**Background**

We distribute 1/10 scale racing cars and parts through hobby shops and race clubs. Our customers need a low-profile brushless digital servo to steer these cars. They race outdoors in eight-minute heats on dusty and wet tracks, and do their own upkeep between heats.

**Goals**

- Stall torque of 2.94 N m (30 kg cm) at 8.4 V, in bursts of up to half a second.
- A free speed of 60° in 0.055 s at 8.4 V, and travel of 60° to each side.
- A lasting load of 0.7 N m through a heat, with the case warming by no more than 40 K.
- Play at the horn of no more than 0.5°.
- Gears that the owner can reach, clean and grease with one key, without unsoldering anything.
- Protection against dust and spray.

**Constraints**

- Volume: 3,000 a year.
- Factory cost: at most €85 each. Dedicated tooling: at most €15,000 in all.
- Mass: at most 80 g with mounting parts.
- Height: at most 33 mm from the underside to the top of the housing, output shaft excluded.
- The body drops into a chassis opening of 42 x 20.5 mm and is held by four 2.5 mm screws on 48.5 x 10 mm, through cushioned mounts.
- The output takes standard horns with a 25-tooth, 5.9 mm spline and a central M3 screw.
- Supply of 6.0 to 8.4 V and the command signal both come from the receiver through one three-core lead with a JR plug, contacts at 2.54 mm. Neutral is a 1,520 µs pulse.

**Design reasoning**

**What 30 kg cm does inside a 20 mm case**

The speed target is 182 rpm at the output. A 16 mm brushless motor on 8.4 V runs free at about 26,500 rpm, so the reduction may be at most 145.6 to 1. I use 145.4.

The motor gives 2.98 mN m per ampere. If four greased meshes pass 76%, 2.94 N m needs 2.94 / (145.4 x 0.76) = 27 mN m, or about 9 A. The 0.75 ohm winding and some 0.07 ohm of wiring, fuse and polarity guard allow 10.2 A, so there is some reserve, but a winding 41 K warmer uses it up. The current limit is set at the final test.

At the last mesh, 2.94 N m on an 8 mm pitch radius is 368 N along the tooth's path and 391 N normal to the flank. That force sizes the gears, pins and bearings.

**Keeping the gears beside the motor**

The usual layout puts a flat deck over the motor and all gears on top. Here that deck would lie at 23.9 mm and the case would reach 35.2 mm, over the 33 mm limit. Instead the deck lies at 17.7 mm and the motor rises through it in a round boss. The 5 mm wide output gear stands beside the boss, and only thin wheels and short pinions run above it. The case is then 29 mm high, and 30 mm at the collar round the shaft.

The price is thin metal. The boss is flatted to 16.7 mm over a 16 mm bore, which leaves 0.35 mm at each side, and its outer end is cut back until the motor shows.

**Four stages, because three are too wide**

An even three-stage split needs 5.3 to 1 each. With a 9-tooth pinion of module 0.4, the last wheel would have 47 teeth and be about 19 mm across, but the cover's gear room is 17.3 mm wide. Four stages of 10:19, 10:42, 10:41 and 9:40 keep the largest wheel at 16.5 mm. The first three are module 0.3 and the last is 0.4.

Plastic gears are out. The last mesh alone sees 368 / (5 x 0.4 x 0.3) = about 610 MPa at the root, with a form factor of 0.3. The second and third wheels, the three compound pinions and the output gear are 16MnCr5, case-hardened for a hard flank over a tough core. The first wheel carries only about 18 N and turns fast, so it is 7075 aluminium. The motor pinion is 42CrMo4, bonded on a flat of the shaft.

Each of the first three wheels is pressed on its own pinion's teeth, turned down to a stub. The teeth carry the torque, so the joint cannot slip as a plain press fit could.

**Pins and bearings at stall**

The three compound gears run on 1.5 mm needle rollers, bought hardened and ground. They are pressed into the case, and brass bushes in the cover hold their tops. Pins held at one end only would lean under load and spoil the meshes. The gears' bores are lapped to a running play of 0.01 mm. At 0.03 mm the horn would have about 0.7° of play, over the 0.5° allowed.

The long pin is the hardest worked. The 391 N acts 3 mm above the deck on a free span of 8.2 mm, and the third wheel's own mesh adds some 125 N near the top. As point loads they give about 650 N mm at the deck, and 650 / 0.33 = 2,000 MPa. That is about where hardened 100Cr6 yields. The long pinion spreads the load along the pin, but how far must be worked out and tested.

Two 6 x 10 x 2.5 ball bearings carry the output, 10.8 mm apart. The lower one takes 61% of the mesh force, 237 N, which is slightly past its static rating of some 220 N. A 20 mm horn at stall adds 147 N at the spline, which puts a further 208 N on the upper bearing and can take that one past its rating too, at 362 N. This stays open: both need a higher static rating.

**Sensing without a wearing track**

A potentiometer under the output would wear with constant steering. Instead a magnet turns 2 mm above the control board and faces an angle sensor. An aluminium holder hangs it 6.9 mm below the steel gear, which would otherwise short its field. Three Hall latches under the rotor time the motor's phases.

**Getting 3.3 W out**

Holding 0.7 N m takes 2.1 A, and 2.1² x 0.75 is about 3.3 W. Over 480 s that is 1,590 J. Into some 69 g at about 0.72 J/g K, it warms the servo by 32 K even if nothing reaches the air. The board's losses and the winding's rising resistance come on top, and are still to be added.

A plastic case would keep that heat in the motor, so the case is 6061-T6 aluminium. Steel would cool too, but the roughly 30 g of aluminium would become 87 g. Four grooves round the middle case add surface. A silicone pad, squeezed from 1.5 to 1.2 mm, takes the transistors' heat to the bottom cover.

**Milling against a tooling limit**

Die casting would suit the shapes, but dies for three case parts would use up the €15,000, and cast alloys anodise poorly. So the three parts are milled from block and black anodised, with seats and threads masked. Milling asks for rounded inside corners and few set-ups. The three pin holes and the lower bearing seat are cut from the deck side in one set-up, so their distances do not depend on re-clamping. The motor's bore has to be cut from below.

Gears are turned and hobbed, which needs no dedicated moulds. Bearings, pins, shims, seals, screws, magnets and the stator are bought.

**Keeping water out**

Each case seam has a 0.6 mm O-ring in a 0.45 mm gap, a 25% squeeze. The shaft's 1 mm ring sits in 0.85 mm, a 15% squeeze, under a lip. Each case screw has its own small ring under the head.

The lead leaves through a rubber strain relief. Its inner flange is 7.8 x 5.4 mm behind a 5.6 x 3 mm window, so a tug pulls the flange against the wall and not on the solder. Three cores, brown, red and orange, run to the JR plug.

A short could set the lead alight, so the red core ends at a 5 A slow fuse, 6.1 mm long, soldered to the plug's contact under a shrink sleeve. A stall's 9 A is 1.8 times its rating, which such a fuse stands for a second or more, and the bursts last half a second. On the control board a MOSFET blocks a reversed supply, and 2.2 kilohms in the signal line keep the current there under 4 mA.

**Building it and opening it again**

The pins go into the middle case first. The finished motor then slides in from below, and two M1.4 screws hold it. They are not opposite each other, so it fits one way only.

Shims, lower bearing and output gear follow, then the third gear, the first, and last the second, which overlaps both. The upper bearing and seals go on. The control board is screwed in from below and soldered to the motor and lead, and the bottom cover closes it. The gear cover carries the mounting ears.

For service, the horn comes off and one 1.5 mm hex key removes the four cover screws. The bearings slide on the output shaft, so the gears lift out by hand.

**Check against the brief**

- Stall torque: to be tested. The motor has the reserve only while cool, and the long pin, the output bearings and the third wheel, at about 740 MPa root stress, are at or past their usual limits. They won't stand endless full-torque reversals. Unless closer sums clear them, the pin must be thicker, the bearings stronger, the wheel wider and the winding's resistance lower.
- Speed: 0.055 s for 60° by ratio, with 0.2% to spare before drag; to be tested. The ratio may have to come down.
- Travel: to be tested. Nothing stops the gears within 60° each way, but the controller has to set the limits, as there is no stop pin.
- Lasting load: to be tested; 32 K estimated against 40 K, before the board's losses and the winding's rising resistance. For hours on end in still air I expect only 0.5 N m. The controller must fall back to 2.1 A after half a second of stall, and that program is still to be written.
- Play: to be tested, at an estimated 0.48° against 0.5°. It comes from four meshes, the running play on the pins and the output bearings' slide fits. Each 0.01 mm is 0.07° at the horn if it lies at the last mesh, and 0.02° at the third. Pins with 0.01 mm of play and not 0.03 mm save 0.02 mm at the last mesh and 0.04 mm at the third, where both gears float. That is 0.14 + 0.08 = 0.22° off the 0.7°. It leaves little to spare: 0.01 mm too much between the last two axes adds 0.05°. So the tolerances must be worked out, and the first servos tested for both play and binding.
- Gear access: met for the servo itself, with the 1.5 mm key; the horn's screw and the chassis screws need their own tools. In the car one key is thus not enough, and the buyer has yet to be asked about that. The motor pinion is bonded and can be cleaned but not changed.
- Dust and spray: to be tested.
- Cost: not costed. The milled case, hobbed gears and bought pins and bearings need no dies or moulds, but the strain relief needs a mould and three wheels need broaches. Both the €85 and the €15,000 await quotes.
- Mass: met. I budgeted 63 g; the pieces sum to nearer 69 g, against 80 g.
- Height: met, 30 mm at the collar.
- Chassis: met for the housing. It is 41 x 20 mm, 41.4 mm long with the strain relief, and the ears have cushioned 2.6 mm eyelets on 48.5 x 10 mm. The lead bends out past that end, and a 1.3 mm core makes at least 42.7 mm against 42. So it must go in tilted, which is to be tested, or the lead's exit must move.
- Horn: met, with the 25-tooth spline and M3 thread.
- Supply and signal: met for the plug's fit; the rest is to be tested. Pulses of 9 A are about three times the plug's lasting rating, and the neutral pulse depends on the program still to be written. The fuse is there for a short. In a stall that the program fails to end, 9 A may take a minute or more to open it, and could overheat the plug or set the lead alight first. Bursts in quick succession are a risk too: 9 A for half of the time heats the fuse like a steady 6.4 A, which could open it in a heat and leave the car without steering. Before any servo is sold, the board needs a cut-out that ends a stall without the program, the fuse must be sized for such bursts, and both must be tested.

design.py (build123d, millimetres) builds the pieces and their assembly, and ends with product, the parts list, where each made piece names the folder of its shop programs. Its other words: bodies: what moves as one, the first standing still; joins: how the copies of a body hold; joints: a tree, each at 0 in the pose drawn; couples: gears, screws, belts and cables; cables: drawn only; order: each copy with the way it comes from, and how far; show: about six seconds of the product at work; beside: lies by the product; yearly: how many are made in a year; spec: the ratings, loads, sizes and flows of such a product; drives: what moves each axis. Part 1 of 2:

FILE: design.py
from math import acos, cos, degrees, pi, radians, sin, tan
from typing import NamedTuple

from build123d import *


# Case. Its three parts share one datum: the middle of the footprint, on the underside.
CASE_L, CASE_W, CASE_H, CASE_R = 41, 20, 29, 2
SEAM_Z, SHOULDER_Z, DECK_Z, BOSS_Z = 4, 16.4, 17.7, 23.9
GROOVE_W, GROOVE_DEPTH, GROOVE_Z, GROOVE_PITCH, GROOVES = 1.1, 0.35, 6.5, 2.2, 4
SCOOP_DEPTH, SCOOP_R, SCOOP_L, SCOOP_END_L = 0.8, 8.5, 28, 6  # the grooves run deeper between the screw columns
SPIGOT_L, SPIGOT_W, SPIGOT_R = 39, 18, 1.5
SPIGOT_H = DECK_Z - SHOULDER_Z
SPIGOT_PLAY, SEAL_CORD, SEAL_SINK, SEAL_GAP, SEAL_ROOM, SEAL_LEAD = 0.05, 0.6, 0.2, 0.25, 0.8, 0.2
SCREW_SEAL_BORE, SCREW_SEAL_CORD, SCREW_SEAL_D, SCREW_SEAL_DEPTH = 1.9, 0.5, 3.2, 0.4  # under the heads of the case screws
REBATE_H = SPIGOT_H + SPIGOT_PLAY
SCREW_X, SCREW_Y = 17.9, 7.3
NOTCH_R, NOTCH_Z = 2.1, 1.7
BOSS_AT, BOSS_D, BOSS_W, BOSS_END_X = (-10.6, 0), 17.4, 16.7, -18.55
WINDOW_X, WINDOW_L, WINDOW_W = -20.1, 8.3, 6
LEAD_IN, EDGE = 0.3, 0.15
M2, M2_CORE, M2_CLEAR, M2_DEPTH = 2, 1.6, 2.2, 5.4
M16, M16_CLEAR, M16_DEPTH = 1.6, 1.8, 4
M14, M14_CLEAR, M14_HEAD_D, M14_HEAD_H, M14_SINK_D, M14_SINK = 1.4, 1.5, 2, 0.5, 2.2, 1
FLOOR, LIP, NOTCH_WALL = 1, 0.7, 0.8
BAY_X, BAY_STEP_X, BAY_END_X, BAY_W, BAY_END_W, BAY_Z, BAY_R = -1.8, 10.6, 19.3, 16.6, 8.4, 14.2, 1.6
LEAD_ROOM_L, LEAD_ROOM_W = 4, 11  # for the strain relief's flange
PIN_BLOCK_X, PIN_BLOCK_Z = 2.6, 12.2  # the deck is thicker under the long pin
POST_X, POST_Y, POST_D = 12.6, 5.8, 3
REST_X, REST_Y, REST_D = -3, 6.4, 2  # they back the board against the thermal pad
PINION_HOLE_D, SHAFT_HOLE_D = 4.2, 8.6


class Teeth(NamedTuple):
    """Involute spur teeth. shift and topping are in modules, backlash in millimetres off the tooth."""
    module: float
    count: int
    shift: float
    topping: float = 0
    backlash: float = 0.01

    @property
    def pitch_d(self):
        return self.module * self.count

    @property
    def tip_d(self):
        return self.module * (self.count + 2 + 2 * self.shift - 2 * self.topping)

    @property
    def root_d(self):
        return self.module * (self.count - 2.5 + 2 * self.shift)


def centre_distance(pinion, wheel):
    """Of two shifted gears in mesh."""
    alpha = working = radians(PRESSURE_ANGLE)
    involute = tan(alpha) - alpha + 2 * tan(alpha) * (pinion.shift + wheel.shift) / (pinion.count + wheel.count)
    for _ in range(6):
        working -= (tan(working) - working - involute) / tan(working) ** 2
    return (pinion.pitch_d + wheel.pitch_d) / 2 * cos(alpha) / cos(working)


# Gear train
PRESSURE_ANGLE = 20
MOTOR_PINION, WHEEL_1 = Teeth(0.3, 10, 0.4, 0.1), Teeth(0.3, 19, 0, backlash=0.04)  # the finest hob is module 0.3
PINION_1, WHEEL_2 = Teeth(0.3, 10, 0.4, 0.1), Teeth(0.3, 42, -0.4)
PINION_2, WHEEL_3 = Teeth(0.3, 10, 0.5, 0.15), Teeth(0.3, 41, 0)
PINION_3, OUTPUT_WHEEL = Teeth(0.4, 9, 0.4, 0.1), Teeth(0.4, 40, -0.4)
MESHES = [(MOTOR_PINION, WHEEL_1), (PINION_1, WHEEL_2), (PINION_2, WHEEL_3), (PINION_3, OUTPUT_WHEEL)]
CENTRES = [centre_distance(pinion, wheel) for pinion, wheel in MESHES]
STEPS = [wheel.count / pinion.count for pinion, wheel in MESHES]
RATIO = STEPS[0] * STEPS[1] * STEPS[2] * STEPS[3]  # 145.4 to 1
STUB_1_D, STUB_2_D, STUB_3_D, STUB_GRIP = 3.1, 3.2, 3.7, 0.01
HUB_1_BORE, HUB_2_BORE, HUB_3_BORE = 2.8, 2.8, 3.3  # the wheels' inner teeth end clear of the stubs' root fillets
HUB_LEAD = 0.1  # the countersink reaches past the whole broached hole, and clears the fillet at the stub's shoulder


def polar(centre, radius, angle):
    return centre[0] + radius * cos(radians(angle)), centre[1] + radius * sin(radians(angle))


def bearing_to(a, b):
    return (Vector(b) - Vector(a)).get_signed_angle(Vector(1, 0))


# Axes, all upright. Each lies one centre distance from the next.
MOTOR_AT, OUTPUT_AT = (-11, 0), (10.5, 0)
GEAR_3_ANGLE, GEAR_2_ANGLE = 179, 189
GEAR_3_AT = polar(OUTPUT_AT, CENTRES[3], GEAR_3_ANGLE)
GEAR_2_AT = polar(GEAR_3_AT, CENTRES[2], GEAR_2_ANGLE)
SPAN = (Vector(GEAR_2_AT) - Vector(MOTOR_AT)).length
GEAR_1_AT = polar(MOTOR_AT, CENTRES[0], bearing_to(MOTOR_AT, GEAR_2_AT) + degrees(acos((SPAN**2 + CENTRES[0]**2 - CENTRES[1]**2) / (2 * SPAN * CENTRES[0]))))

# Heights of the gears
SHIM_D, SHIM_T, END_PLAY = 2.5, 0.1, 0.1  # the shim stays within its pinion's root
WHEEL_1_T, WHEEL_2_T, WHEEL_3_T, WHEEL_GAP = 1.6, 1.1, 1.8, 0.2  # at stall the third wheel bears 740 MPa at the root and 2320 on the flank
WHEEL_Z = BOSS_Z + SHIM_T
WHEEL_2_Z = WHEEL_Z + WHEEL_3_T + WHEEL_GAP
PINION_H = WHEEL_2_Z + WHEEL_2_T - WHEEL_Z
PINION_3_Z = DECK_Z + SHIM_T
PINION_3_H = WHEEL_Z + WHEEL_3_T - PINION_3_Z
PIN_D, PIN_PLAY, PIN_EDGE, SHORT_PIN, LONG_PIN = 1.5, 0.01, 0.1, 5.8, 13.8  # DIN 5402 needle rollers, +0 -0.002
LONG_PIN_Z = 13.6
GEAR_BORE = PIN_D + PIN_PLAY  # too fine to grind: reamed soft, and lapped at the bench once its wheel is on

# Output gear, heights over the deck, on two MR106 ball bearings
BEARING_BORE, BEARING_D, BEARING_W, BALL_D, BALLS = 6, 10, 2.5, 1.2, 11
PRESS, RING_GRIP, RING_PLAY = 0.01, 0.005, 0.01
JOURNAL_D = BEARING_BORE - RING_PLAY  # a slide fit, so that the gears come off by hand
OUTPUT_FACE_Z, OUTPUT_FACE, NECK_D, NECK_R, SEAT_Z = 0.5, 5, 6.4, 0.5, 8.3
RING_SEAT_D, RING_CORD, SPLINE_Z, OUTPUT_H = 5.2, 1, 12, 16.1
SPLINE_TEETH, SPLINE_D, SPLINE_ROOT_D, SPLINE_LAND, SPLINE_CHAMFER = 25, 5.9, 5.3, 0.15, 0.4  # 25T servo spline
HORN_SCREW, HORN_SCREW_DEPTH = 3, 6
TAIL_L, SOCKET_D, SOCKET_DEPTH, GLUE_GAP = BEARING_W + LEAD_IN, 3, 3, 0.05
HOLDER_D, HOLDER_L, HOLDER_STEM, MAGNET_D, MAGNET_H, MAGNET_POCKET_D = 5.5, 8.9, 2.7, 4, 2, 4.1

# Motor
MOTOR_D, MOTOR_H, MOTOR_TOP, MOTOR_PLAY = 16, 16.2, 22.4, 0.04
MOTOR_Z = MOTOR_TOP - MOTOR_H
CAN_BORE, CAN_STEP_D, CAN_END, CAN_EDGE = 15, 14.2, 1.7, 0.3
MOTOR_SCREW_R, MOTOR_SCREW_ANGLES, MOTOR_SCREW_L = 5.6, (40, 234), 2  # not opposite, so that the motor fits one way only
KEY_W, KEY_PLAY, KEY_H = 3, 0.04, 1.2  # one slot in the can, on +Y, clocks the stator and the cap by their lugs
CAP_FLANGE, CAP_H, CAP_DISH_D, CAP_DISH, CAP_FLAT_Y, CAP_CORNER_R = 0.5, 2.8, 13, 0.4, 6.5, 0.8
CAP_SLOT_W, CAP_SLOT_L, CAP_HOLE_D = 1.8, 8.2, 1.8
HALL_BOARD_Z, HALL_BOARD_PLAY, HALL_FLAT_Y, HALL_CORNER_R = 2.2, 0.05, 5.8, 2  # its flat clocks it in the cap
MOTOR_BEARING_D, MOTOR_BEARING_W, MOTOR_BALL_D, MOTOR_BALLS, BEARING_LIP_D = 4, 1.2, 0.6, 7, 3.2  # 681X
REAR_BEARING_Z, FRONT_BEARING_Z = HALL_BOARD_Z - CAP_DISH - MOTOR_BEARING_W, MOTOR_H - CAN_END
CORE_BORE, CORE_Z, CORE_H = 13, 5, 8.8
KEYWAY_TOP = CORE_Z + KEY_H + EDGE
COIL_BORE, COIL_Z, COIL_H = 9.5, 4.5, 9.8
PHASE_PIN_D, PHASE_R, PHASE_ANGLES = 0.8, 5.25, (30, 0, -30)
ROTOR_D, ROTOR_Z, ROTOR_H, HUB_D, COLLAR_D, COLLAR_H, SHOULDER_D = 9, 4.4, 9.2, 4, 5, 0.5, 2.1
SHAFT_D, SHAFT_FLAT, MOTOR_PINION_H, BOND_GAP = 1.5, 0.55, 2, 0.02  # the pinion is bonded on the flat, down to the flat's end
MOTOR_SEAT_D, MOTOR_JOURNAL_D = MOTOR_BEARING_D + BOND_GAP, SHAFT_D - RING_GRIP  # outer rings bonded, inner rings sliding: neither is squeezed
SHAFT_TOP = WHEEL_Z + WHEEL_1_T - MOTOR_Z
HALL_BOARD_D, HALL_BOARD_HOLE, HALL_BOARD_T, HALL_R, HALL_ANGLES = 13.9, 2.8, 0.8, 3.7, (60, 120, 270)
HEADER_X, HEADER_PITCH, HEADER_PINS, HEADER_PIN_D, HEADER_W, HEADER_H = -4.7, 1.27, 6, 0.45, 2.1, 1

# Control board, lead and strain relief
BOARD_T, BOARD_Z, BOARD_PLAY = 1, 3, 0.3
PIN_END_Z, PHASE_HOLE, HEADER_HOLE, WIRE_HOLE = 2.5, 1.1, 0.7, 1.1
WIRE_X, WIRE_PAD_PITCH, WIRE_D, LEAD_Z = 14.2, 2.3, 1.3, 8.2
PAD_L, PAD_W, PAD_T, PAD_R = 14.4, 14, 1.5, 1  # centred, so that the cover fits either way round; the MOSFETs, 0.8 tall, squeeze it to 1.2
RELIEF_W, RELIEF_H, RELIEF_RIM, RELIEF_NOSE = 5.6, 3, 0.5, 0.4
RELIEF_FLANGE_W, RELIEF_FLANGE_H, RELIEF_FLANGE = 7.8, 5.4, 1.2
RELIEF_SQUEEZE, WIRE_PITCH, WIRE_GRIP = 0.2, 1.6, 0.1
PLUG_L, PLUG_W, PLUG_H, PLUG_KEY, PLUG_PITCH, PLUG_AT = 14.5, 7.9, 2.7, 0.7, 2.54, (-3.1, 18)  # JR servo plug
FUSE_L, FUSE_W = 6.1, 2.7  # between the red core and the plug, under a shrink sleeve

# Gear cover
COLLAR_TOP, COVER_BOSS_D, COVER_EDGE, COVER_NOTCH_Z = 30, 13, 0.5, 27  # the seal's collar rises round the spline, over the case's 29
GEAR_ROOM_W, GEAR_CLEAR, ROOM_R = 15.6, 0.2, 1.6
GEAR_ROOM_Z, UPPER_ROOM_Z = WHEEL_2_Z, WHEEL_Z + PINION_H + WHEEL_GAP
UPPER_ROOM_X, UPPER_ROOM_L, UPPER_ROOM_R = -7.75, 15.5, 3.2
COVER_SEAT_D, COVER_SEAT_Z = BEARING_D + 2 * RING_PLAY, DECK_Z + SEAT_Z + BEARING_W + END_PLAY
SEAL_BORE, GLAND_TOP, SEAL_LIP_D = 6.9, 29.65, 6.1  # the gland squeezes the shaft's O-ring by 15%, and a lip keeps it in
EAR_SPAN, EAR_W, EAR_Z, EAR_T, EAR_R = 54.5, 18.5, 19, 2.5, 1.5
EAR_PITCH_X, EAR_PITCH_Y, EAR_HOLE, EAR_SLOT = 48.5, 10, 4.4, 2.6  # standard servo mount
BUSH_D, LONG_BUSH_D, BUSH_GRIP, BUSH_BORE, BUSH_TOP = 2.5, 2.3, 0.02, 1.55, 28.4  # pressing closes the bore to 1.54
BUSH_Z, LONG_BUSH_Z = WHEEL_Z + PINION_H + END_PLAY, WHEEL_Z + WHEEL_3_T + END_PLAY
GROMMET_D, GROMMET_BORE, GROMMET_LIP, EYELET_D, EYELET_BORE, EYELET_RIM_D, EYELET_RIM = 6.5, 3, 1.2, 3.2, 2.6, 5.5, 0.3
COVER_SCREW_L, BOTTOM_SCREW_L, BOARD_SCREW_L = 14, 8, 4
COVER_AT, COVER_TURN = (-82, 0), 90

CORNERS = [(sx * SCREW_X, sy * SCREW_Y) for sx in (-1, 1) for sy in (-1, 1)]
PINS = [GEAR_1_AT, GEAR_2_AT, GEAR_3_AT]
POSTS = [(POST_X, sy * POST_Y) for sy in (-1, 1)]
RESTS = [(REST_X, sy * REST_Y) for sy in (-1, 1)]
EAR_HOLES = [(sx * EAR_PITCH_X / 2, sy * EAR_PITCH_Y / 2) for sx in (-1, 1) for sy in (-1, 1)]
MOTOR_SCREWS = [polar((0, 0), MOTOR_SCREW_R, angle) for angle in MOTOR_SCREW_ANGLES]
PHASE_PINS = [polar((0, 0), PHASE_R, angle) for angle in PHASE_ANGLES]
HALL_PINS = [(HEADER_X, (k - (HEADER_PINS - 1) / 2) * HEADER_PITCH) for k in range(HEADER_PINS)]
WIRE_PADS = [(WIRE_X, k * WIRE_PAD_PITCH) for k in (-1, 0, 1)]
ON_BASE = (Align.CENTER, Align.CENTER, Align.MIN)


def level(z):
    return Plane.XY.offset(z)


def on_motor(points):
    return [(MOTOR_AT[0] + x, MOTOR_AT[1] + y) for x, y in points]


def flank(teeth, tip_d=None, grow=0.0):
    """Radius and half angle of a tooth at its root, and at the foot, middle and tip of its involute."""
    alpha = radians(PRESSURE_ANGLE)
    base = teeth.pitch_d / 2 * cos(alpha)
    thick = teeth.module * (pi / 2 + 2 * teeth.shift * tan(alpha)) - teeth.backlash + grow
    half = lambda r: degrees(thick / teeth.pitch_d + tan(alpha) - alpha - tan(acos(base / r)) + acos(base / r))
    root, tip = (teeth.root_d + grow) / 2, ((tip_d or teeth.tip_d) + grow) / 2
    foot = max(base, root)
    return [(root, half(foot))] + [(r, half(r)) for r in (foot, (foot + tip) / 2, tip)]


def gear_sketch(teeth, z, tip_d=None, grow=0.0):
    """The toothed outline at height z, with a tooth on +X."""
    root, foot, middle, tip = flank(teeth, tip_d, grow)
    pitch = 360 / teeth.count
    with BuildSketch(level(z)) as outline:
        with BuildLine():
            for k in range(teeth.count):
                at = lambda point, side, turn=0: polar((0, 0), point[0], (k + turn) * pitch + side * point[1])
                for side in (-1, 1):
                    ThreePointArc(at(foot, side), at(middle, side), at(tip, side))
                    if foot[0] > root[0]:
                        Line(at(root, side), at(foot, side))
                ThreePointArc(at(tip, -1), at(tip, 0), at(tip, 1))
                ThreePointArc(at(root, 1), at(root, 0, 0.5), at(root, -1, 1))
        make_face()
    return outline.sketch


def spline_points():
    """Corners of the spline's straight-flanked teeth, from the root of the gap on +X."""
    pitch, land = 360 / SPLINE_TEETH, degrees(SPLINE_LAND / SPLINE_D)
    tooth = [(SPLINE_ROOT_D, 0), (SPLINE_D, pitch / 2 - land), (SPLINE_D, pitch / 2 + land)]
    return [polar((0, 0), d / 2, k * pitch + angle) for k in range(SPLINE_TEETH) for d, angle in tooth]


def half_section(*points):
    """A turned piece's section from (diameter, height) points, to revolve about Z."""
    with BuildSketch(Plane.XZ) as section:
        with BuildLine():
            Polyline(*[(d / 2, z) for d, z in points], close=True)
        make_face()
    return section.sketch


def bore_section(d, mouth, floor, lead=EDGE):
    """A bore from mouth to floor with its lead-in chamfer."""
    way = 1 if floor > mouth else -1
    return half_section((0, mouth), (d + 2 * lead, mouth), (d, mouth + way * lead), (d, floor), (0, floor))


def bores(places, d, mouth, floor, lead=EDGE):
    with BuildPart() as one:
        revolve(bore_section(d, mouth, floor, lead), Axis.Z)
    return [Location(place) * one.part for place in places]


def spigot_sketch(z, grow=0.0):
    """The register between two case parts, or the room round it."""
    with BuildSketch(level(z)) as outline:
        RectangleRounded(SPIGOT_L + 2 * grow, SPIGOT_W + 2 * grow, SPIGOT_R + grow)
    return outline.sketch


def seal_groove_sketch(z):
    with BuildSketch(level(z)) as groove:
        RectangleRounded(CASE_L, CASE_W, CASE_R)
        RectangleRounded(SPIGOT_L - 2 * SEAL_SINK, SPIGOT_W - 2 * SEAL_SINK, SPIGOT_R - SEAL_SINK, mode=Mode.SUBTRACT)
    return groove.sketch


def groove_root_sketch(z):
    """What a cooling groove leaves: it is shallow at the corners, and scooped along both sides and the motor end."""
    with BuildSketch(level(z)) as root:
        RectangleRounded(CASE_L - 2 * GROOVE_DEPTH, CASE_W - 2 * GROOVE_DEPTH, CASE_R - GROOVE_DEPTH)
        with GridLocations(0, CASE_W + 2 * (SCOOP_R - SCOOP_DEPTH), 1, 2):
            SlotCenterToCenter(SCOOP_L, 2 * SCOOP_R, mode=Mode.SUBTRACT)
        with Locations((SCOOP_DEPTH - SCOOP_R - CASE_L / 2, 0)):
            SlotCenterToCenter(SCOOP_END_L, 2 * SCOOP_R, rotation=90, mode=Mode.SUBTRACT)
    return root.sketch


def notch_sketch(z):
    """Four corner notches, each rounded about its case screw."""
    with BuildSketch(level(z)) as notches:
        with GridLocations(2 * (SCREW_X + 2 * NOTCH_R), 2 * (SCREW_Y + 2 * NOTCH_R), 2, 2):
            RectangleRounded(6 * NOTCH_R, 6 * NOTCH_R, NOTCH_R)
    return notches.sketch


def boss_sketch(z):
    """The motor boss: round, flatted at both sides, and cut back at the end so that the motor stands in a window."""
    with BuildSketch(level(z)) as outline:
        with Locations(BOSS_AT):
            Circle(BOSS_D / 2)
        with Locations((BOSS_END_X, 0)):
            Rectangle(BOSS_D, BOSS_W, align=(Align.MIN, Align.CENTER), mode=Mode.INTERSECT)
    return outline.sketch


def bay_sketch(z, start=BAY_X):
    """The electronics bay under the deck."""
    with BuildSketch(level(z)) as outline:
        with Locations((start, 0)):
            Rectangle(BAY_STEP_X - start, BAY_W, align=(Align.MIN, Align.CENTER))
            Rectangle(BAY_END_X - start, BAY_END_W, align=(Align.MIN, Align.CENTER))
        fillet([v for v in outline.vertices() if abs(v.Y) > BAY_END_W / 2 + EDGE or v.X > BAY_STEP_X + EDGE], BAY_R)
        with Locations((BAY_END_X, 0)):
            RectangleRounded(LEAD_ROOM_L, LEAD_ROOM_W, BAY_R, align=(Align.MAX, Align.CENTER))
    return outline.sketch


def tray_sketch(z, inset=0.0):
    """The room in the bottom cover between its four screw columns, or the board that lies in it."""
    column = NOTCH_R + NOTCH_WALL + inset
    with BuildSketch(level(z)) as outline:
        Rectangle(SPIGOT_L - 2 * (LIP + inset), 2 * (SCREW_Y - column))
        Rectangle(2 * (SCREW_X - column), SPIGOT_W - 2 * (LIP + inset))
        at_column = lambda v: abs(v.X) + abs(v.Y) < SCREW_X + SCREW_Y - 2 * column + EDGE
        fillet([v for v in outline.vertices() if not at_column(v)], ROOM_R - inset)
        fillet([v for v in outline.vertices() if at_column(v)], NOTCH_R + inset)
    return outline.sketch


def gear_room_sketch(z):
    """The gear cover's main room, round the motor boss and the output gear."""
    with BuildSketch(level(z)) as outline:
        with Locations(BOSS_AT):
            Circle(BOSS_D / 2 + EDGE)
        with Locations(OUTPUT_AT):
            Circle(OUTPUT_WHEEL.tip_d / 2 + GEAR_CLEAR)
        Rectangle(OUTPUT_AT[0] - MOTOR_AT[0], GEAR_ROOM_W)
        Rectangle(SPIGOT_L - 2 * LEAD_IN, BOSS_W + 2 * LEAD_IN, mode=Mode.INTERSECT)
    return outline.sketch


def upper_room_sketch(z):
    """The gear cover's upper room, for the second wheel and the first pinion."""
    with BuildSketch(level(z)) as outline:
        with Locations((UPPER_ROOM_X, 0)):
            RectangleRounded(UPPER_ROOM_L, GEAR_ROOM_W, UPPER_ROOM_R)
    return outline.sketch


def flatted_sketch(z, d, flat, corner=0.0):
    """A circle with one flat, on +Y."""
    with BuildSketch(level(z)) as outline:
        Circle(d / 2)
        with Locations((0, flat)):
            Rectangle(d, d, align=(Align.CENTER, Align.MIN), mode=Mode.SUBTRACT)
        if corner:
            fillet(outline.vertices().group_by(Axis.Y)[-1], corner)
    return outline.sketch


def lug_sketch(z):
    """The lug that stands in the motor can's slot, flush with its outside."""
    with BuildSketch(level(z)) as outline:
        with Locations((0, CAP_FLAT_Y)):
            Rectangle(KEY_W - KEY_PLAY, MOTOR_D, align=(Align.CENTER, Align.MIN))
        Circle((MOTOR_D - MOTOR_PLAY) / 2, mode=Mode.INTERSECT)
    return outline.sketch


def cap_spigot_sketch(z):
    with BuildSketch(level(z)) as outline:
        add(flatted_sketch(0, CAN_BORE - GLUE_GAP, CAP_FLAT_Y))
        add(lug_sketch(0))
        fillet([v for v in outline.vertices() if abs(v.Y - CAP_FLAT_Y) < PRESS and abs(v.X) < KEY_W / 2], CAP_CORNER_R)
    return outline.sketch


def hall_board_sketch(z, grow=0.0):
    """The Hall board's outline, its seat in the motor cap."""
    return flatted_sketch(z, HALL_BOARD_D + 2 * grow, HALL_FLAT_Y + grow, HALL_CORNER_R + grow)


def ear_sketch(z):
    with BuildSketch(level(z)) as outline:
        RectangleRounded(EAR_SPAN, EAR_W, EAR_R)
        with Locations(*EAR_HOLES):
            Circle(EAR_HOLE / 2, mode=Mode.SUBTRACT)
        with GridLocations(EAR_SPAN, EAR_PITCH_Y, 2, 2):
            Rectangle(EAR_SPAN - EAR_PITCH_X, EAR_SLOT, mode=Mode.SUBTRACT)
    return outline.sketch


def make_middle_case():
    with BuildPart() as case:
        with BuildSketch(level(SEAM_Z)):
            RectangleRounded(CASE_L, CASE_W, CASE_R)
        extrude(amount=SHOULDER_Z - SEAM_Z)
        chamfer(case.edges().group_by(Axis.Z)[-1] + case.edges().group_by(Axis.Z)[0], EDGE)
        # Cooling grooves
        with BuildSketch(*[level(GROOVE_Z + k * GROOVE_PITCH) for k in range(GROOVES)]):
            Rectangle(CASE_L + 1, CASE_W + 1)
            add(groove_root_sketch(0), mode=Mode.SUBTRACT)
        extrude(amount=GROOVE_W, mode=Mode.SUBTRACT)
        # Raised deck, which locates the gear cover, and motor boss
        extrude(spigot_sketch(SHOULDER_Z), SPIGOT_H)
        chamfer(case.edges().group_by(Axis.Z)[-1], EDGE)
        extrude(seal_groove_sketch(SHOULDER_Z), SEAL_ROOM, mode=Mode.SUBTRACT)
        extrude(boss_sketch(DECK_Z), BOSS_Z - DECK_Z)
        # Rebate for the bottom cover and its seal, board posts and electronics bay
        extrude(spigot_sketch(SEAM_Z, SEAL_GAP + SEAL_LEAD), SEAL_LEAD, taper=45, mode=Mode.SUBTRACT)
        extrude(spigot_sketch(SEAM_Z, SEAL_GAP), SEAL_ROOM, mode=Mode.SUBTRACT)
        extrude(spigot_sketch(SEAM_Z, SPIGOT_PLAY), REBATE_H, mode=Mode.SUBTRACT)
        with BuildSketch(level(BOARD_Z + BOARD_T)):
            with Locations(*POSTS):
                Circle(POST_D / 2)
            with Locations(*RESTS):
                Circle(REST_D / 2)
        extrude(amount=REBATE_H)
        extrude(bay_sketch(SEAM_Z), PIN_BLOCK_Z - SEAM_Z, mode=Mode.SUBTRACT)
        extrude(bay_sketch(PIN_BLOCK_Z, PIN_BLOCK_X), BAY_Z - PIN_BLOCK_Z, mode=Mode.SUBTRACT)
        add(bores(POSTS, M16, BOARD_Z + BOARD_T, BOARD_Z + BOARD_T + M16_DEPTH, EDGE / 2), mode=Mode.SUBTRACT)
        # Motor bore, pinion hole and sunk motor screws
        add(bores([MOTOR_AT], MOTOR_D, SEAM_Z + REBATE_H, MOTOR_TOP), mode=Mode.SUBTRACT)
        # The window's knife edges are trimmed to a land
        with BuildSketch(level(DECK_Z)):
            with Locations((WINDOW_X, 0)):
                SlotOverall(WINDOW_L, WINDOW_W, rotation=90)
        extrude(amount=MOTOR_TOP - DECK_Z, mode=Mode.SUBTRACT)
        with Locations(level(BOSS_Z)):
            with Locations(MOTOR_AT):
                Hole(PINION_HOLE_D / 2, BOSS_Z - DECK_Z)
            with Locations(*on_motor(MOTOR_SCREWS)):
                CounterBoreHole(M14_CLEAR / 2, M14_SINK_D / 2, M14_SINK, BOSS_Z - DECK_Z)
        # Seats of the gear pins and the lower bearing
        add(bores([GEAR_1_AT, GEAR_2_AT], PIN_D - PRESS, BOSS_Z, MOTOR_TOP, EDGE / 2), mode=Mode.SUBTRACT)
        add(bores([GEAR_3_AT], PIN_D - PRESS, DECK_Z, LONG_PIN_Z, EDGE / 2), mode=Mode.SUBTRACT)
        add(bores([OUTPUT_AT], BEARING_D - RING_GRIP, DECK_Z, DECK_Z - BEARING_W, LEAD_IN), mode=Mode.SUBTRACT)
        with Locations((*OUTPUT_AT, BAY_Z)):
            Cylinder(SHAFT_HOLE_D / 2, DECK_Z - BAY_Z, align=ON_BASE, mode=Mode.SUBTRACT)
        # M2 through the corners, for the screws of both covers
        add(bores(CORNERS, M2, DECK_Z, DECK_Z - M2_DEPTH), mode=Mode.SUBTRACT)
        add(bores(CORNERS, M2, SEAM_Z + REBATE_H, SEAM_Z + REBATE_H + M2_DEPTH), mode=Mode.SUBTRACT)
        with Locations(*CORNERS):
            Hole(M2_CORE / 2, CASE_H)
        # Window for the lead
        with BuildSketch(Plane.YZ.offset(CASE_L / 2)):
            with Locations((0, LEAD_Z)):
                SlotOverall(RELIEF_W, RELIEF_H)
        extrude(amount=BAY_END_X - CASE_L / 2 - 1, mode=Mode.SUBTRACT)
    return case.part


def make_bottom_cover():
    with BuildPart() as cover:
        with BuildSketch():
            RectangleRounded(CASE_L, CASE_W, CASE_R)
        extrude(amount=SEAM_Z)
        chamfer(cover.edges().group_by(Axis.Z)[-1], EDGE)
        extrude(notch_sketch(0), NOTCH_Z, mode=Mode.SUBTRACT)
        # Lip and room for the board
        extrude(spigot_sketch(SEAM_Z), SPIGOT_H)
        chamfer(cover.edges().group_by(Axis.Z)[-1], EDGE)
        extrude(seal_groove_sketch(SEAM_Z), SEAL_ROOM, mode=Mode.SUBTRACT)
        extrude(tray_sketch(FLOOR), SEAM_Z + SPIGOT_H - FLOOR, mode=Mode.SUBTRACT)
        with Locations(*[from_below(place, NOTCH_Z) for place in CORNERS]):
            CounterBoreHole(M2_CLEAR / 2, SCREW_SEAL_D / 2, SCREW_SEAL_DEPTH, CASE_H)
    return cover.part


def make_gear_cover():
    with BuildPart() as cover:
        with BuildSketch(level(SHOULDER_Z)):
            RectangleRounded(CASE_L, CASE_W, CASE_R)
        extrude(amount=CASE_H - SHOULDER_Z)
        chamfer(cover.edges().group_by(Axis.Z)[-1], COVER_EDGE)
        extrude(notch_sketch(COVER_NOTCH_Z), CASE_H - COVER_NOTCH_Z, mode=Mode.SUBTRACT)
        extrude(ear_sketch(EAR_Z), EAR_T)
        with Locations((*OUTPUT_AT, CASE_H)):
            Cylinder(COVER_BOSS_D / 2, COLLAR_TOP - CASE_H, align=ON_BASE)
        chamfer(cover.edges().group_by(Axis.Z)[-1], LEAD_IN)
        # Rebate for the deck and its seal, and room for the gears
        extrude(spigot_sketch(SHOULDER_Z, SEAL_GAP + SEAL_LEAD), SEAL_LEAD, taper=45, mode=Mode.SUBTRACT)
        extrude(spigot_sketch(SHOULDER_Z, SEAL_GAP), SEAL_ROOM, mode=Mode.SUBTRACT)
        extrude(spigot_sketch(SHOULDER_Z, SPIGOT_PLAY), REBATE_H, mode=Mode.SUBTRACT)
        extrude(gear_room_sketch(DECK_Z), GEAR_ROOM_Z - DECK_Z, mode=Mode.SUBTRACT)
        extrude(upper_room_sketch(GEAR_ROOM_Z), UPPER_ROOM_Z - GEAR_ROOM_Z, mode=Mode.SUBTRACT)
        # Seat of the upper bearing, gland and lip of the shaft seal
        add(bores([OUTPUT_AT], COVER_SEAT_D, GEAR_ROOM_Z, COVER_SEAT_Z, LEAD_IN), mode=Mode.SUBTRACT)
        add(bores([OUTPUT_AT], SEAL_BORE, COVER_SEAT_Z, GLAND_TOP, SEAL_LEAD), mode=Mode.SUBTRACT)
        with Locations((*OUTPUT_AT, GLAND_TOP)):
            Cylinder(SEAL_LIP_D / 2, COLLAR_TOP - GLAND_TOP, align=ON_BASE, mode=Mode.SUBTRACT)
        # Seats of the bushes; the long one comes down past the second wheel and holds its pin right above the third gear
        add(bores(PINS[:2], BUSH_D, UPPER_ROOM_Z, BUSH_TOP), mode=Mode.SUBTRACT)
        add(bores(PINS[2:], LONG_BUSH_D, GEAR_ROOM_Z, BUSH_TOP), mode=Mode.SUBTRACT)
        with Locations(*[at(place, COVER_NOTCH_Z) for place in CORNERS]):
            CounterBoreHole(M2_CLEAR / 2, SCREW_SEAL_D / 2, SCREW_SEAL_DEPTH, CASE_H)
    return cover.part


def bush(seat_d, height):
    d = seat_d + BUSH_GRIP
    with BuildPart() as part:
        revolve(half_section((0, 0), (d, 0), (d, height - EDGE), (d - 2 * EDGE, height), (0, height)), Axis.Z)
        revolve(bore_section(BUSH_BORE, 0, height), Axis.Z, mode=Mode.SUBTRACT)
    return part.part


def make_pin_bush():
    return bush(BUSH_D, BUSH_TOP - BUSH_Z)


def make_long_bush():
    return bush(LONG_BUSH_D, BUSH_TOP - LONG_BUSH_Z)


def stubbed_pinion(teeth, height, stub_d, stub_l, way=1):
    """A pinion whose teeth are turned down to a stub spline for its wheel: at the top, or with way -1 at the bottom."""
    end, beyond = height if way > 0 else 0, 2 * teeth.tip_d
    shoulder = end - way * stub_l
    with BuildPart() as pinion:
        extrude(gear_sketch(teeth, 0), height)
        revolve(half_section((stub_d - LEAD_IN, end), (stub_d, end - way * LEAD_IN), (stub_d, shoulder), (beyond, shoulder), (beyond, end)), Axis.Z, mode=Mode.SUBTRACT)
        revolve(bore_section(GEAR_BORE, 0, height), Axis.Z, mode=Mode.SUBTRACT)
    return pinion.part


def splined_wheel(teeth, width, pinion, stub_d, bore, way=1):
    """A wheel broached to its pinion's stub spline, and countersunk where the stub enters."""
    mouth, far = (0, width)[::way]
    with BuildPart() as wheel:
        extrude(gear_sketch(teeth, 0), width)
        extrude(gear_sketch(pinion, 0, stub_d, -STUB_GRIP), width, mode=Mode.SUBTRACT)
        revolve(bore_section(bore, mouth, far, (stub_d - bore) / 2 + HUB_LEAD), Axis.Z, mode=Mode.SUBTRACT)
    return wheel.part


def make_first_wheel():
    return splined_wheel(WHEEL_1, WHEEL_1_T, PINION_1, STUB_1_D, HUB_1_BORE, -1)


def make_first_pinion():
    return stubbed_pinion(PINION_1, PINION_H, STUB_1_D, WHEEL_1_T, -1)


def make_second_wheel():
    return splined_wheel(WHEEL_2, WHEEL_2_T, PINION_2, STUB_2_D, HUB_2_BORE)


def make_second_pinion():
    return stubbed_pinion(PINION_2, PINION_H, STUB_2_D, WHEEL_2_T)


def make_third_wheel():
    return splined_wheel(WHEEL_3, WHEEL_3_T, PINION_3, STUB_3_D, HUB_3_BORE)


def make_third_pinion():
    return stubbed_pinion(PINION_3, PINION_3_H, STUB_3_D, WHEEL_3_T)


def pinion_hole_sketch(z):
    return flatted_sketch(z, MOTOR_JOURNAL_D + BOND_GAP, SHAFT_FLAT + BOND_GAP / 2)


def make_motor_pinion():
    with BuildPart() as pinion:
        extrude(gear_sketch(MOTOR_PINION, 0), MOTOR_PINION_H)
        extrude(pinion_hole_sketch(0), MOTOR_PINION_H, mode=Mode.SUBTRACT)
        revolve(half_section((0, 0), (SHAFT_D + 2 * EDGE, 0), (0, SHAFT_D / 2 + EDGE)), Axis.Z, mode=Mode.SUBTRACT)
    return pinion.part


def make_output_gear():
    ring_z = SEAT_Z + BEARING_W
    with BuildPart() as gear:
        revolve(half_section(
            (0, -TAIL_L), (JOURNAL_D - 2 * LEAD_IN, -TAIL_L), (JOURNAL_D, -BEARING_W), (JOURNAL_D, 0),
            (NECK_D, 0), (NECK_D, SEAT_Z), (JOURNAL_D, SEAT_Z), (JOURNAL_D, ring_z), (RING_SEAT_D, ring_z), (RING_SEAT_D, SPLINE_Z), (0, SPLINE_Z)), Axis.Z)
        extrude(gear_sketch(OUTPUT_WHEEL, OUTPUT_FACE_Z), OUTPUT_FACE)
        fillet(gear.faces().filter_by(Plane.XY).sort_by_distance((NECK_D, 0, OUTPUT_FACE_Z + OUTPUT_FACE))[0].inner_wires().edges(), NECK_R)
        with BuildSketch(level(SPLINE_Z)):
            Polygon(*spline_points(), align=None)
        extrude(amount=OUTPUT_H - SPLINE_Z)
        crown = SPLINE_D - 2 * SPLINE_CHAMFER
        revolve(half_section((crown, OUTPUT_H), (crown + 2, OUTPUT_H), (crown + 2, OUTPUT_H - 1)), Axis.Z, mode=Mode.SUBTRACT)
        revolve(bore_section(HORN_SCREW, OUTPUT_H, OUTPUT_H - HORN_SCREW_DEPTH, EDGE), Axis.Z, mode=Mode.SUBTRACT)
        # Socket for the magnet holder
        revolve(bore_section(SOCKET_D, -TAIL_L, SOCKET_DEPTH - TAIL_L), Axis.Z, mode=Mode.SUBTRACT)
    return gear.part


def make_magnet_holder():
    """Carries the sensor magnet clear of the steel gear, which would short its field."""
    stem, top = SOCKET_D - GLUE_GAP, HOLDER_L + HOLDER_STEM
    with BuildPart() as holder:
        revolve(half_section((0, 0), (HOLDER_D, 0), (HOLDER_D, HOLDER_L), (stem, HOLDER_L), (stem, top - LEAD_IN), (stem - 2 * LEAD_IN, top), (0, top)), Axis.Z)
        revolve(bore_section(MAGNET_POCKET_D, 0, MAGNET_H), Axis.Z, mode=Mode.SUBTRACT)
    return holder.part


def make_motor_can():
    d, step = MOTOR_D - MOTOR_PLAY, CORE_Z + CORE_H
    with BuildPart() as can:
        revolve(half_section(
            (CAN_BORE + 2 * EDGE, CAP_FLANGE), (d, CAP_FLANGE), (d, MOTOR_H - CAN_EDGE), (d - 2 * CAN_EDGE, MOTOR_H),
            (BEARING_LIP_D, MOTOR_H), (BEARING_LIP_D, FRONT_BEARING_Z + MOTOR_BEARING_W), (MOTOR_SEAT_D, FRONT_BEARING_Z + MOTOR_BEARING_W),
            (MOTOR_SEAT_D, FRONT_BEARING_Z + EDGE), (MOTOR_SEAT_D + 2 * EDGE, FRONT_BEARING_Z),
            (CAN_STEP_D, FRONT_BEARING_Z), (CAN_STEP_D, step), (CAN_BORE, step), (CAN_BORE, CAP_FLANGE + EDGE)), Axis.Z)
        with Locations(*[(x, y, MOTOR_H) for x, y in MOTOR_SCREWS]):
            Hole(M14 / 2, CAN_END)
        Box(KEY_W, MOTOR_D, KEYWAY_TOP, align=(Align.CENTER, Align.MIN, Align.MIN), mode=Mode.SUBTRACT)
    return can.part


def make_motor_cap():
    dish = HALL_BOARD_Z - CAP_DISH
    with BuildPart() as cap:
        Cylinder((MOTOR_D - MOTOR_PLAY) / 2, CAP_FLANGE, align=ON_BASE)
        extrude(cap_spigot_sketch(CAP_FLANGE), CAP_H - CAP_FLANGE)
        # Seat of the Hall board, and the dish under it
        extrude(hall_board_sketch(HALL_BOARD_Z, HALL_BOARD_PLAY), CAP_H - HALL_BOARD_Z, mode=Mode.SUBTRACT)
        extrude(hall_board_sketch(dish, (CAP_DISH_D - HALL_BOARD_D) / 2), CAP_DISH, mode=Mode.SUBTRACT)
        revolve(bore_section(MOTOR_SEAT_D, dish, REAR_BEARING_Z), Axis.Z, mode=Mode.SUBTRACT)
        Hole(BEARING_LIP_D / 2)
        with BuildSketch():
            with Locations((HEADER_X, 0)):
                SlotOverall(CAP_SLOT_L, CAP_SLOT_W, rotation=90)
            with Locations(*PHASE_PINS):
                Circle(CAP_HOLE_D / 2)
        extrude(amount=CAP_H, mode=Mode.SUBTRACT)
    return cap.part


def make_motor_shaft():
    rear, front, collar = REAR_BEARING_Z + MOTOR_BEARING_W, FRONT_BEARING_Z - END_PLAY, ROTOR_Z + ROTOR_H
    with BuildPart() as shaft:
        revolve(half_section(
            (0, REAR_BEARING_Z - EDGE), (SHAFT_D - 2 * EDGE, REAR_BEARING_Z - EDGE), (MOTOR_JOURNAL_D, REAR_BEARING_Z), (MOTOR_JOURNAL_D, rear), (SHOULDER_D, rear), (SHOULDER_D, ROTOR_Z),
            (HUB_D - GLUE_GAP, ROTOR_Z), (HUB_D - GLUE_GAP, collar), (COLLAR_D, collar), (COLLAR_D, collar + COLLAR_H), (SHOULDER_D, collar + COLLAR_H),
            (SHOULDER_D, front), (MOTOR_JOURNAL_D, front), (MOTOR_JOURNAL_D, SHAFT_TOP - EDGE), (SHAFT_D - 2 * EDGE, SHAFT_TOP), (0, SHAFT_TOP)), Axis.Z)
        with Locations((0, SHAFT_FLAT, SHAFT_TOP)):
            Box(SHAFT_D, SHAFT_D, MOTOR_PINION_H, align=(Align.CENTER, Align.MIN, Align.MAX), mode=Mode.SUBTRACT)
    return shaft.part


def ring(outside, inside, height):
    with BuildPart() as part:
        with BuildSketch():
            Circle(outside / 2)
            Circle(inside / 2, mode=Mode.SUBTRACT)
        extrude(amount=height)
    return part.part


def make_rotor_magnet():
    return ring(ROTOR_D, HUB_D, ROTOR_H)


def make_stator_core():
    """Its lowest laminations carry the lug."""
    with BuildPart() as core:
        Cylinder((CAN_BORE - GLUE_GAP) / 2, CORE_H, align=ON_BASE)
        extrude(lug_sketch(0), KEY_H)
        Hole(CORE_BORE / 2)
    return core.part


def make_stator_winding():
    """Slotless three-phase winding in star; its three terminals reach down into the control board."""
    with BuildPart() as winding:
        revolve(half_section((COIL_BORE, 0), (CORE_BORE - GLUE_GAP, 0), (CORE_BORE - GLUE_GAP, COIL_H), (COIL_BORE, COIL_H)), Axis.Z)
        fillet(winding.edges().filter_by(GeomType.CIRCLE), LEAD_IN)
        with BuildSketch(level(LEAD_IN)):
            with Locations(*PHASE_PINS):
                Circle(PHASE_PIN_D / 2)
        extrude(amount=PIN_END_Z - MOTOR_Z - COIL_Z - LEAD_IN)
    return winding.part


def make_hall_board():
    with BuildPart() as board:
        with BuildSketch():
            add(hall_board_sketch(0))
            Circle(HALL_BOARD_HOLE / 2, mode=Mode.SUBTRACT)
            with Locations(*PHASE_PINS):
                Circle(PHASE_HOLE / 2, mode=Mode.SUBTRACT)
            with Locations(*HALL_PINS):
                Circle(HEADER_HOLE / 2, mode=Mode.SUBTRACT)
        extrude(amount=HALL_BOARD_T)
    return board.part


def make_hall_header():
    """Its strip lies on the control board at z = 0; the pins join that board to the Hall board."""
    with BuildPart() as header:
        with Locations((HEADER_X, 0)):
            Box(HEADER_W, HEADER_PINS * HEADER_PITCH, HEADER_H, align=ON_BASE)
        with BuildSketch(level(PIN_END_Z - BOARD_Z - BOARD_T)):
            with Locations(*HALL_PINS):
                Circle(HEADER_PIN_D / 2)
        extrude(amount=MOTOR_Z + HALL_BOARD_Z + HALL_BOARD_T + HEADER_H / 2 - PIN_END_Z)
    return header.part


def make_control_board():
    with BuildPart() as board:
        extrude(tray_sketch(0, BOARD_PLAY), BOARD_T)
        for places, d in ((POSTS, M16_CLEAR), (on_motor(PHASE_PINS), PHASE_HOLE), (on_motor(HALL_PINS), HEADER_HOLE), (WIRE_PADS, WIRE_HOLE)):
            with Locations(*places):
                Hole(d / 2)
    return board.part


def make_thermal_pad():
    with BuildPart() as pad:
        with BuildSketch():
            RectangleRounded(PAD_L, PAD_W, PAD_R)
        extrude(amount=PAD_T)
    return pad.part


def make_strain_relief():
    """Along X from the case's end wall: a low lip outside, neck squeezed in the window, and a wide flange inside that takes a tug on the lead."""
    wall, rim = CASE_L / 2 - BAY_END_X, 2 * RELIEF_RIM
    with BuildPart() as relief:
        with BuildSketch(Plane.YZ):
            SlotOverall(RELIEF_W + rim, RELIEF_H + rim)
        with BuildSketch(Plane.YZ.offset(RELIEF_NOSE)):
            SlotOverall(RELIEF_W + RELIEF_RIM, RELIEF_H + RELIEF_RIM)
        loft()
        with BuildSketch(Plane.YZ):
            SlotOverall(RELIEF_W + 2 * RELIEF_SQUEEZE, RELIEF_H + 2 * RELIEF_SQUEEZE)
        extrude(amount=-wall)
        with BuildSketch(Plane.YZ.offset(-wall)):
            RectangleRounded(RELIEF_FLANGE_W, RELIEF_FLANGE_H, BAY_R)
        extrude(amount=-RELIEF_FLANGE)
        with BuildSketch(Plane.YZ):
            with GridLocations(WIRE_PITCH, 0, 3, 1):
                Circle((WIRE_D - WIRE_GRIP) / 2)
        extrude(amount=wall + RELIEF_FLANGE, both=True, mode=Mode.SUBTRACT)
    return relief.part


def make_plug():
    """Three sockets; two bevelled edges key it in the receiver. The wires enter at x = 0."""
    with BuildPart() as plug:
        Box(PLUG_L, PLUG_W, PLUG_H, align=(Align.MAX, Align.CENTER, Align.MIN))
        chamfer(plug.edges().filter_by(Axis.X).group_by(Axis.Z)[-1], PLUG_KEY)
        with BuildSketch(Plane.YZ.offset(-PLUG_L)):
            with Locations(*[(k * PLUG_PITCH, PLUG_H / 2) for k in (-1, 0, 1)]):
                Rectangle(1, 1)
        extrude(amount=PLUG_L / 2, mode=Mode.SUBTRACT)
    return plug.part


def make_fuse():
    """It stands against the plug's wire end, at x = 0."""
    with BuildPart() as fuse:
        Box(FUSE_L, FUSE_W, FUSE_W, align=(Align.MIN, Align.CENTER, Align.MIN))
    return fuse.part


def make_case_seal():
    """An O-ring as it lies stretched round a register."""
    with BuildPart() as seal:
        path = spigot_sketch(0, SEAL_CORD / 2 - SEAL_SINK).wire()
        with BuildSketch(Plane(path @ 0, z_dir=path % 0)):
            Circle(SEAL_CORD / 2)
        sweep(path=path)
    return seal.part


def o_ring(bore, cord):
    with BuildPart() as seal:
        Torus((bore + cord) / 2, cord / 2)
    return seal.part


def make_shaft_seal():
    return o_ring(RING_SEAT_D, RING_CORD)


def make_screw_seal():
    return o_ring(SCREW_SEAL_BORE, SCREW_SEAL_CORD)


def inner_ring(bore, d, width, ball):
    race = (bore + d) / 2
    with BuildPart() as inner:
        revolve(half_section((bore, 0), (race - ball * 0.7, 0), (race - ball * 0.7, width), (bore, width)), Axis.Z)
        with Locations((0, 0, width / 2)):
            Torus(race / 2, ball / 2 + PRESS, mode=Mode.SUBTRACT)
    return inner.part


def outer_ring(bore, d, width, ball, count):
    """The outer ring with its balls and cage."""
    race = (bore + d) / 2
    with BuildPart() as outer:
        revolve(half_section((race + ball * 0.9, 0), (d, 0), (d, width), (race + ball * 0.9, width)), Axis.Z)
        chamfer([e for e in outer.edges().filter_by(GeomType.CIRCLE) if e.radius > d / 2 - PRESS], ball / 8)
        with Locations((0, 0, width / 2)):
            with PolarLocations(race / 2, count):
                Sphere(ball / 2, rotation=(0, 0, 90))
        with BuildSketch(level(width / 2)):
            Circle((race + ball / 3) / 2)
            Circle((race - ball / 3) / 2, mode=Mode.SUBTRACT)
        extrude(amount=ball / 8, both=True)
    return outer.part


def make_bearing_inner():
    return inner_ring(BEARING_BORE, BEARING_D, BEARING_W, BALL_D)


def make_bearing_outer():
    return outer_ring(BEARING_BORE, BEARING_D, BEARING_W, BALL_D, BALLS)


def make_motor_bearing_inner():
    return inner_ring(SHAFT_D, MOTOR_BEARING_D, MOTOR_BEARING_W, MOTOR_BALL_D)


def make_motor_bearing_outer():
    return outer_ring(SHAFT_D, MOTOR_BEARING_D, MOTOR_BEARING_W, MOTOR_BALL_D, MOTOR_BALLS)


def make_sensor_magnet():
    with BuildPart() as magnet:
        Cylinder(MAGNET_D / 2, MAGNET_H, align=ON_BASE)
        chamfer(magnet.edges().filter_by(GeomType.CIRCLE), 0.2)
    return magnet.part


def make_shim():
    return ring(SHIM_D, M16, SHIM_T)


def dowel(length):
    with BuildPart() as pin:
        Cylinder(PIN_D / 2, length, align=ON_BASE)
        chamfer(pin.edges().filter_by(GeomType.CIRCLE), PIN_EDGE)
    return pin.part


def make_short_pin():
    return dowel(SHORT_PIN)


def make_long_pin():
    return dowel(LONG_PIN)


def screw(d, length, head_d, head_h, crown, socket=None):
    """A machine screw with a cross recess, or a hexagon socket of that width."""
    with BuildPart() as part:
        Cylinder(head_d / 2, head_h, align=ON_BASE)
        fillet(part.edges().group_by(Axis.Z)[-1], crown)
        revolve(half_section((0, 0), (d, 0), (d, 0.12 * d - length), (0.76 * d, -length), (0, -length)), Axis.Z)
        with BuildSketch(level(head_h)):
            if socket:
                RegularPolygon(socket / 2, 6, major_radius=False)
            else:
                Rectangle(0.55 * head_d, 0.12 * head_d)
                Rectangle(0.12 * head_d, 0.55 * head_d)
        extrude(amount=-0.55 * head_h, mode=Mode.SUBTRACT)
    return part.part


def make_bottom_screw():
    return screw(M2, BOTTOM_SCREW_L, 4, 1.6, 0.85)


def make_cover_screw():
    return screw(M2, COVER_SCREW_L, 3.8, 2, 0.2, 1.5)


def make_board_screw():
    return screw(M16, BOARD_SCREW_L, 3.2, 1.3, 0.7)


def make_motor_screw():
    return screw(M14, MOTOR_SCREW_L, M14_HEAD_D, M14_HEAD_H, EDGE)


def make_ear_grommet():
    top = EAR_T + GROMMET_LIP
    with BuildPart() as grommet:
        revolve(half_section((GROMMET_BORE, -GROMMET_LIP), (GROMMET_D, -GROMMET_LIP), (GROMMET_D, 0), (EAR_HOLE, 0), (EAR_HOLE, EAR_T), (GROMMET_D, EAR_T), (GROMMET_D, top), (GROMMET_BORE, top)), Axis.Z)
    return grommet.part

def make_ear_eyelet():
    top = EAR_T + 2 * GROMMET_LIP
    with BuildPart() as eyelet:
        revolve(half_section((EYELET_BORE, -EYELET_RIM), (EYELET_RIM_D, -EYELET_RIM), (EYELET_RIM_D, 0), (EYELET_D, 0), (EYELET_D, top), (EYELET_BORE, top)), Axis.Z)
    return eyelet.part


def meshing(wheel, wheel_at, wheel_turn, pinion, pinion_at):
    """The turn at which a pinion's gaps meet its wheel's teeth."""
    line = bearing_to(wheel_at, pinion_at)
    return line + 180 + ((line - wheel_turn) * wheel.count / 360 % 1 - 0.5) * 360 / pinion.count


GEAR_3_TURN = meshing(OUTPUT_WHEEL, OUTPUT_AT, 0, PINION_3, GEAR_3_AT)
GEAR_2_TURN = meshing(WHEEL_3, GEAR_3_AT, GEAR_3_TURN, PINION_2, GEAR_2_AT)
GEAR_1_TURN = meshing(WHEEL_2, GEAR_2_AT, GEAR_2_TURN, PINION_1, GEAR_1_AT)
MOTOR_TURN = meshing(WHEEL_1, GEAR_1_AT, GEAR_1_TURN, MOTOR_PINION, MOTOR_AT)


def at(place, z, turn=0):
    return Location((*place, z), (0, 0, turn))


def from_below(place, z):
    return Location((*place, z), (180, 0, 0))


if __name__ == "__main__":
    cover = at(COVER_AT, -SHOULDER_Z, COVER_TURN)
    cover_screw_z = SHOULDER_Z + COVER_SCREW_L
    motor = lambda z, turn=0: at(MOTOR_AT, MOTOR_Z + z, turn)
    bearing_inner, bearing_outer, small_inner, small_outer = make_bearing_inner(), make_bearing_outer(), make_motor_bearing_inner(), make_motor_bearing_outer()
    case_seal, shim, short_pin, pin_bush, grommet, eyelet = make_case_seal(), make_shim(), make_short_pin(), make_pin_bush(), make_ear_grommet(), make_ear_eyelet()
    bottom_screw, cover_screw, board_screw, motor_screw, screw_seal = make_bottom_screw(), make_cover_screw(), make_board_screw(), make_motor_screw(), make_screw_seal()
    seal_places = [at(place, NOTCH_Z + SCREW_SEAL_DEPTH / 2) for place in CORNERS] + [cover * at(place, cover_screw_z - SCREW_SEAL_DEPTH / 2) for place in CORNERS]
    assembly = Compound(children=[
        Location() * make_middle_case(),  # Middle case-1
        Location() * make_bottom_cover(),  # Bottom cover-1
        *[at((0, 0), z + SEAL_ROOM / 2) * case_seal for z in (SEAM_Z, SHOULDER_Z)],  # Case seal
        *[from_below(place, NOTCH_Z) * bottom_screw for place in CORNERS],  # Bottom screw
        *[place * screw_seal for place in seal_places],  # Screw seal
        motor(0) * make_motor_can(),  # Motor can-1
        motor(0) * make_motor_cap(),  # Motor cap-1
        motor(CORE_Z) * make_stator_core(),  # Stator core-1
        motor(COIL_Z) * make_stator_winding(),  # Stator winding-1
        motor(0, MOTOR_TURN) * make_motor_shaft(),  # Motor shaft-1
        motor(ROTOR_Z) * make_rotor_magnet(),  # Rotor magnet-1
        *[motor(z) * small_inner for z in (REAR_BEARING_Z, FRONT_BEARING_Z)],  # Motor bearing inner ring
        *[motor(z) * small_outer for z in (REAR_BEARING_Z, FRONT_BEARING_Z)],  # Motor bearing outer ring
        motor(HALL_BOARD_Z) * make_hall_board(),  # Hall board-1
        at(MOTOR_AT, BOARD_Z + BOARD_T) * make_hall_header(),  # Hall header-1
        motor(SHAFT_TOP - MOTOR_PINION_H, MOTOR_TURN) * make_motor_pinion(),  # Motor pinion-1
        *[at(place, BOSS_Z - M14_SINK) * motor_screw for place in on_motor(MOTOR_SCREWS)],  # Motor screw
        *[at(place, MOTOR_TOP) * short_pin for place in (GEAR_1_AT, GEAR_2_AT)],  # Short pin
        at(GEAR_3_AT, LONG_PIN_Z) * make_long_pin(),  # Long pin-1
        *[at(place, z) * shim for place, z in ((GEAR_1_AT, BOSS_Z), (GEAR_2_AT, BOSS_Z), (GEAR_3_AT, DECK_Z))],  # Shim
        at(GEAR_1_AT, WHEEL_Z, GEAR_1_TURN) * make_first_wheel(),  # First wheel-1
        at(GEAR_1_AT, WHEEL_Z, GEAR_1_TURN) * make_first_pinion(),  # First pinion-1
        at(GEAR_2_AT, WHEEL_2_Z, GEAR_2_TURN) * make_second_wheel(),  # Second wheel-1
        at(GEAR_2_AT, WHEEL_Z, GEAR_2_TURN) * make_second_pinion(),  # Second pinion-1
        at(GEAR_3_AT, WHEEL_Z, GEAR_3_TURN) * make_third_wheel(),  # Third wheel-1
        at(GEAR_3_AT, PINION_3_Z, GEAR_3_TURN) * make_third_pinion(),  # Third pinion-1
        at(OUTPUT_AT, DECK_Z) * make_output_gear(),  # Output gear-1
        *[at(OUTPUT_AT, DECK_Z + z) * bearing_inner for z in (-BEARING_W, SEAT_Z)],  # Bearing inner ring
        *[at(OUTPUT_AT, DECK_Z + z) * bearing_outer for z in (-BEARING_W, SEAT_Z)],  # Bearing outer ring
        at(OUTPUT_AT, DECK_Z + SEAT_Z + BEARING_W + RING_CORD / 2) * make_shaft_seal(),  # Shaft seal-1
        at(OUTPUT_AT, DECK_Z - TAIL_L - HOLDER_L) * make_magnet_holder(),  # Magnet holder-1
        at(OUTPUT_AT, DECK_Z - TAIL_L - HOLDER_L) * make_sensor_magnet(),  # Sensor magnet-1
        at((0, 0), BOARD_Z) * make_control_board(),  # Control board-1
        *[from_below(place, BOARD_Z) * board_screw for place in POSTS],  # Board screw
        at((0, 0), FLOOR) * make_thermal_pad(),  # Thermal pad-1
        at((CASE_L / 2, 0), LEAD_Z) * make_strain_relief(),  # Strain relief-1
        at(PLUG_AT, 0) * make_plug(),  # Plug-1
        at(PLUG_AT, 0) * make_fuse(),  # Fuse-1
        cover * make_gear_cover(),  # Gear cover-1
        *[cover * at(place, BUSH_Z) * pin_bush for place in PINS[:2]],  # Pin bush
        cover * at(GEAR_3_AT, LONG_BUSH_Z) * make_long_bush(),  # Long bush-1
        *[cover * at(place, EAR_Z) * grommet for place in EAR_HOLES],  # Ear grommet
        *[cover * at(place, EAR_Z - GROMMET_LIP) * eyelet for place in EAR_HOLES],  # Ear eyelet
        *[cover * at(place, cover_screw_z) * cover_screw for place in CORNERS],  # Cover screw
    ])


def copies(name, count):
    return [f"{name}-{k + 1}" for k in range(count)]


def hinge(name, place, z, **more):
    return {"name": name, "type": "hinge", "on": "case", "moves": name, "at": [*place, z], "axis": [0, 0, 1], **more}


def wire(k, finish):
    """One core of the lead, from its pad on the board through the strain relief to the plug."""
    side, bend, floor = k * WIRE_PITCH, 4.2, PLUG_H / 2
    nose = CASE_L / 2 + RELIEF_NOSE
    turn = bend + WIRE_PITCH
    ends = [PLUG_AT[0] + FUSE_L, PLUG_AT[0]][:2 if k else 1]  # the red core stops at its fuse
    return {"d": WIRE_D, "finish": finish, "through": [
        ["case", [WIRE_X, k * WIRE_PAD_PITCH, BOARD_Z + BOARD_T], [0, 0, 1]],
        ["case", [BAY_END_X - RELIEF_FLANGE, side, LEAD_Z], [1, 0, 0]],
        ["case", [nose, side, LEAD_Z], [1, 0, 0]],
        ["case", [nose + turn - side, turn + 2, LEAD_Z - 2], [0, 1, -0.4]],
        ["case", [nose + turn - side, 3 * turn + 6, floor], [0, 1, 0]],
        ["case", [nose - 1, 4 * turn + 7 - side, floor], [-1, 0, 0]],
        *[["case", [x, PLUG_AT[1] - k * PLUG_PITCH, floor], [-1, 0, 0]] for x in ends]]}


def sealed_screws(pairs, way, travel):
    """Each case screw gets its O-ring and then goes in."""
    return [step for screw_, seal in pairs for step in (
        {"group": f"sealed {screw_}", "steps": [{"put": [screw_]}, {"put": [seal], "from": [-v for v in way], "travel": travel}]},
        {"put": [f"@sealed {screw_}"], "from": way, "travel": travel})]


UP, DOWN = [0, 0, 1], [0, 0, -1]
SEALED_SCREWS = list(zip(copies("Bottom screw", 4) + copies("Cover screw", 4), copies("Screw seal", 8)))
BUSHES = [*copies("Pin bush", 2), "Long bush-1"]
STEEL, BLACK = "case-hardening steel 16MnCr5", "black anodised"
OUTPUT_BEARING, MOTOR_BEARING = "ball bearing MR106 6x10x2.5", "ball bearing 681X 1.5x4x1.2"
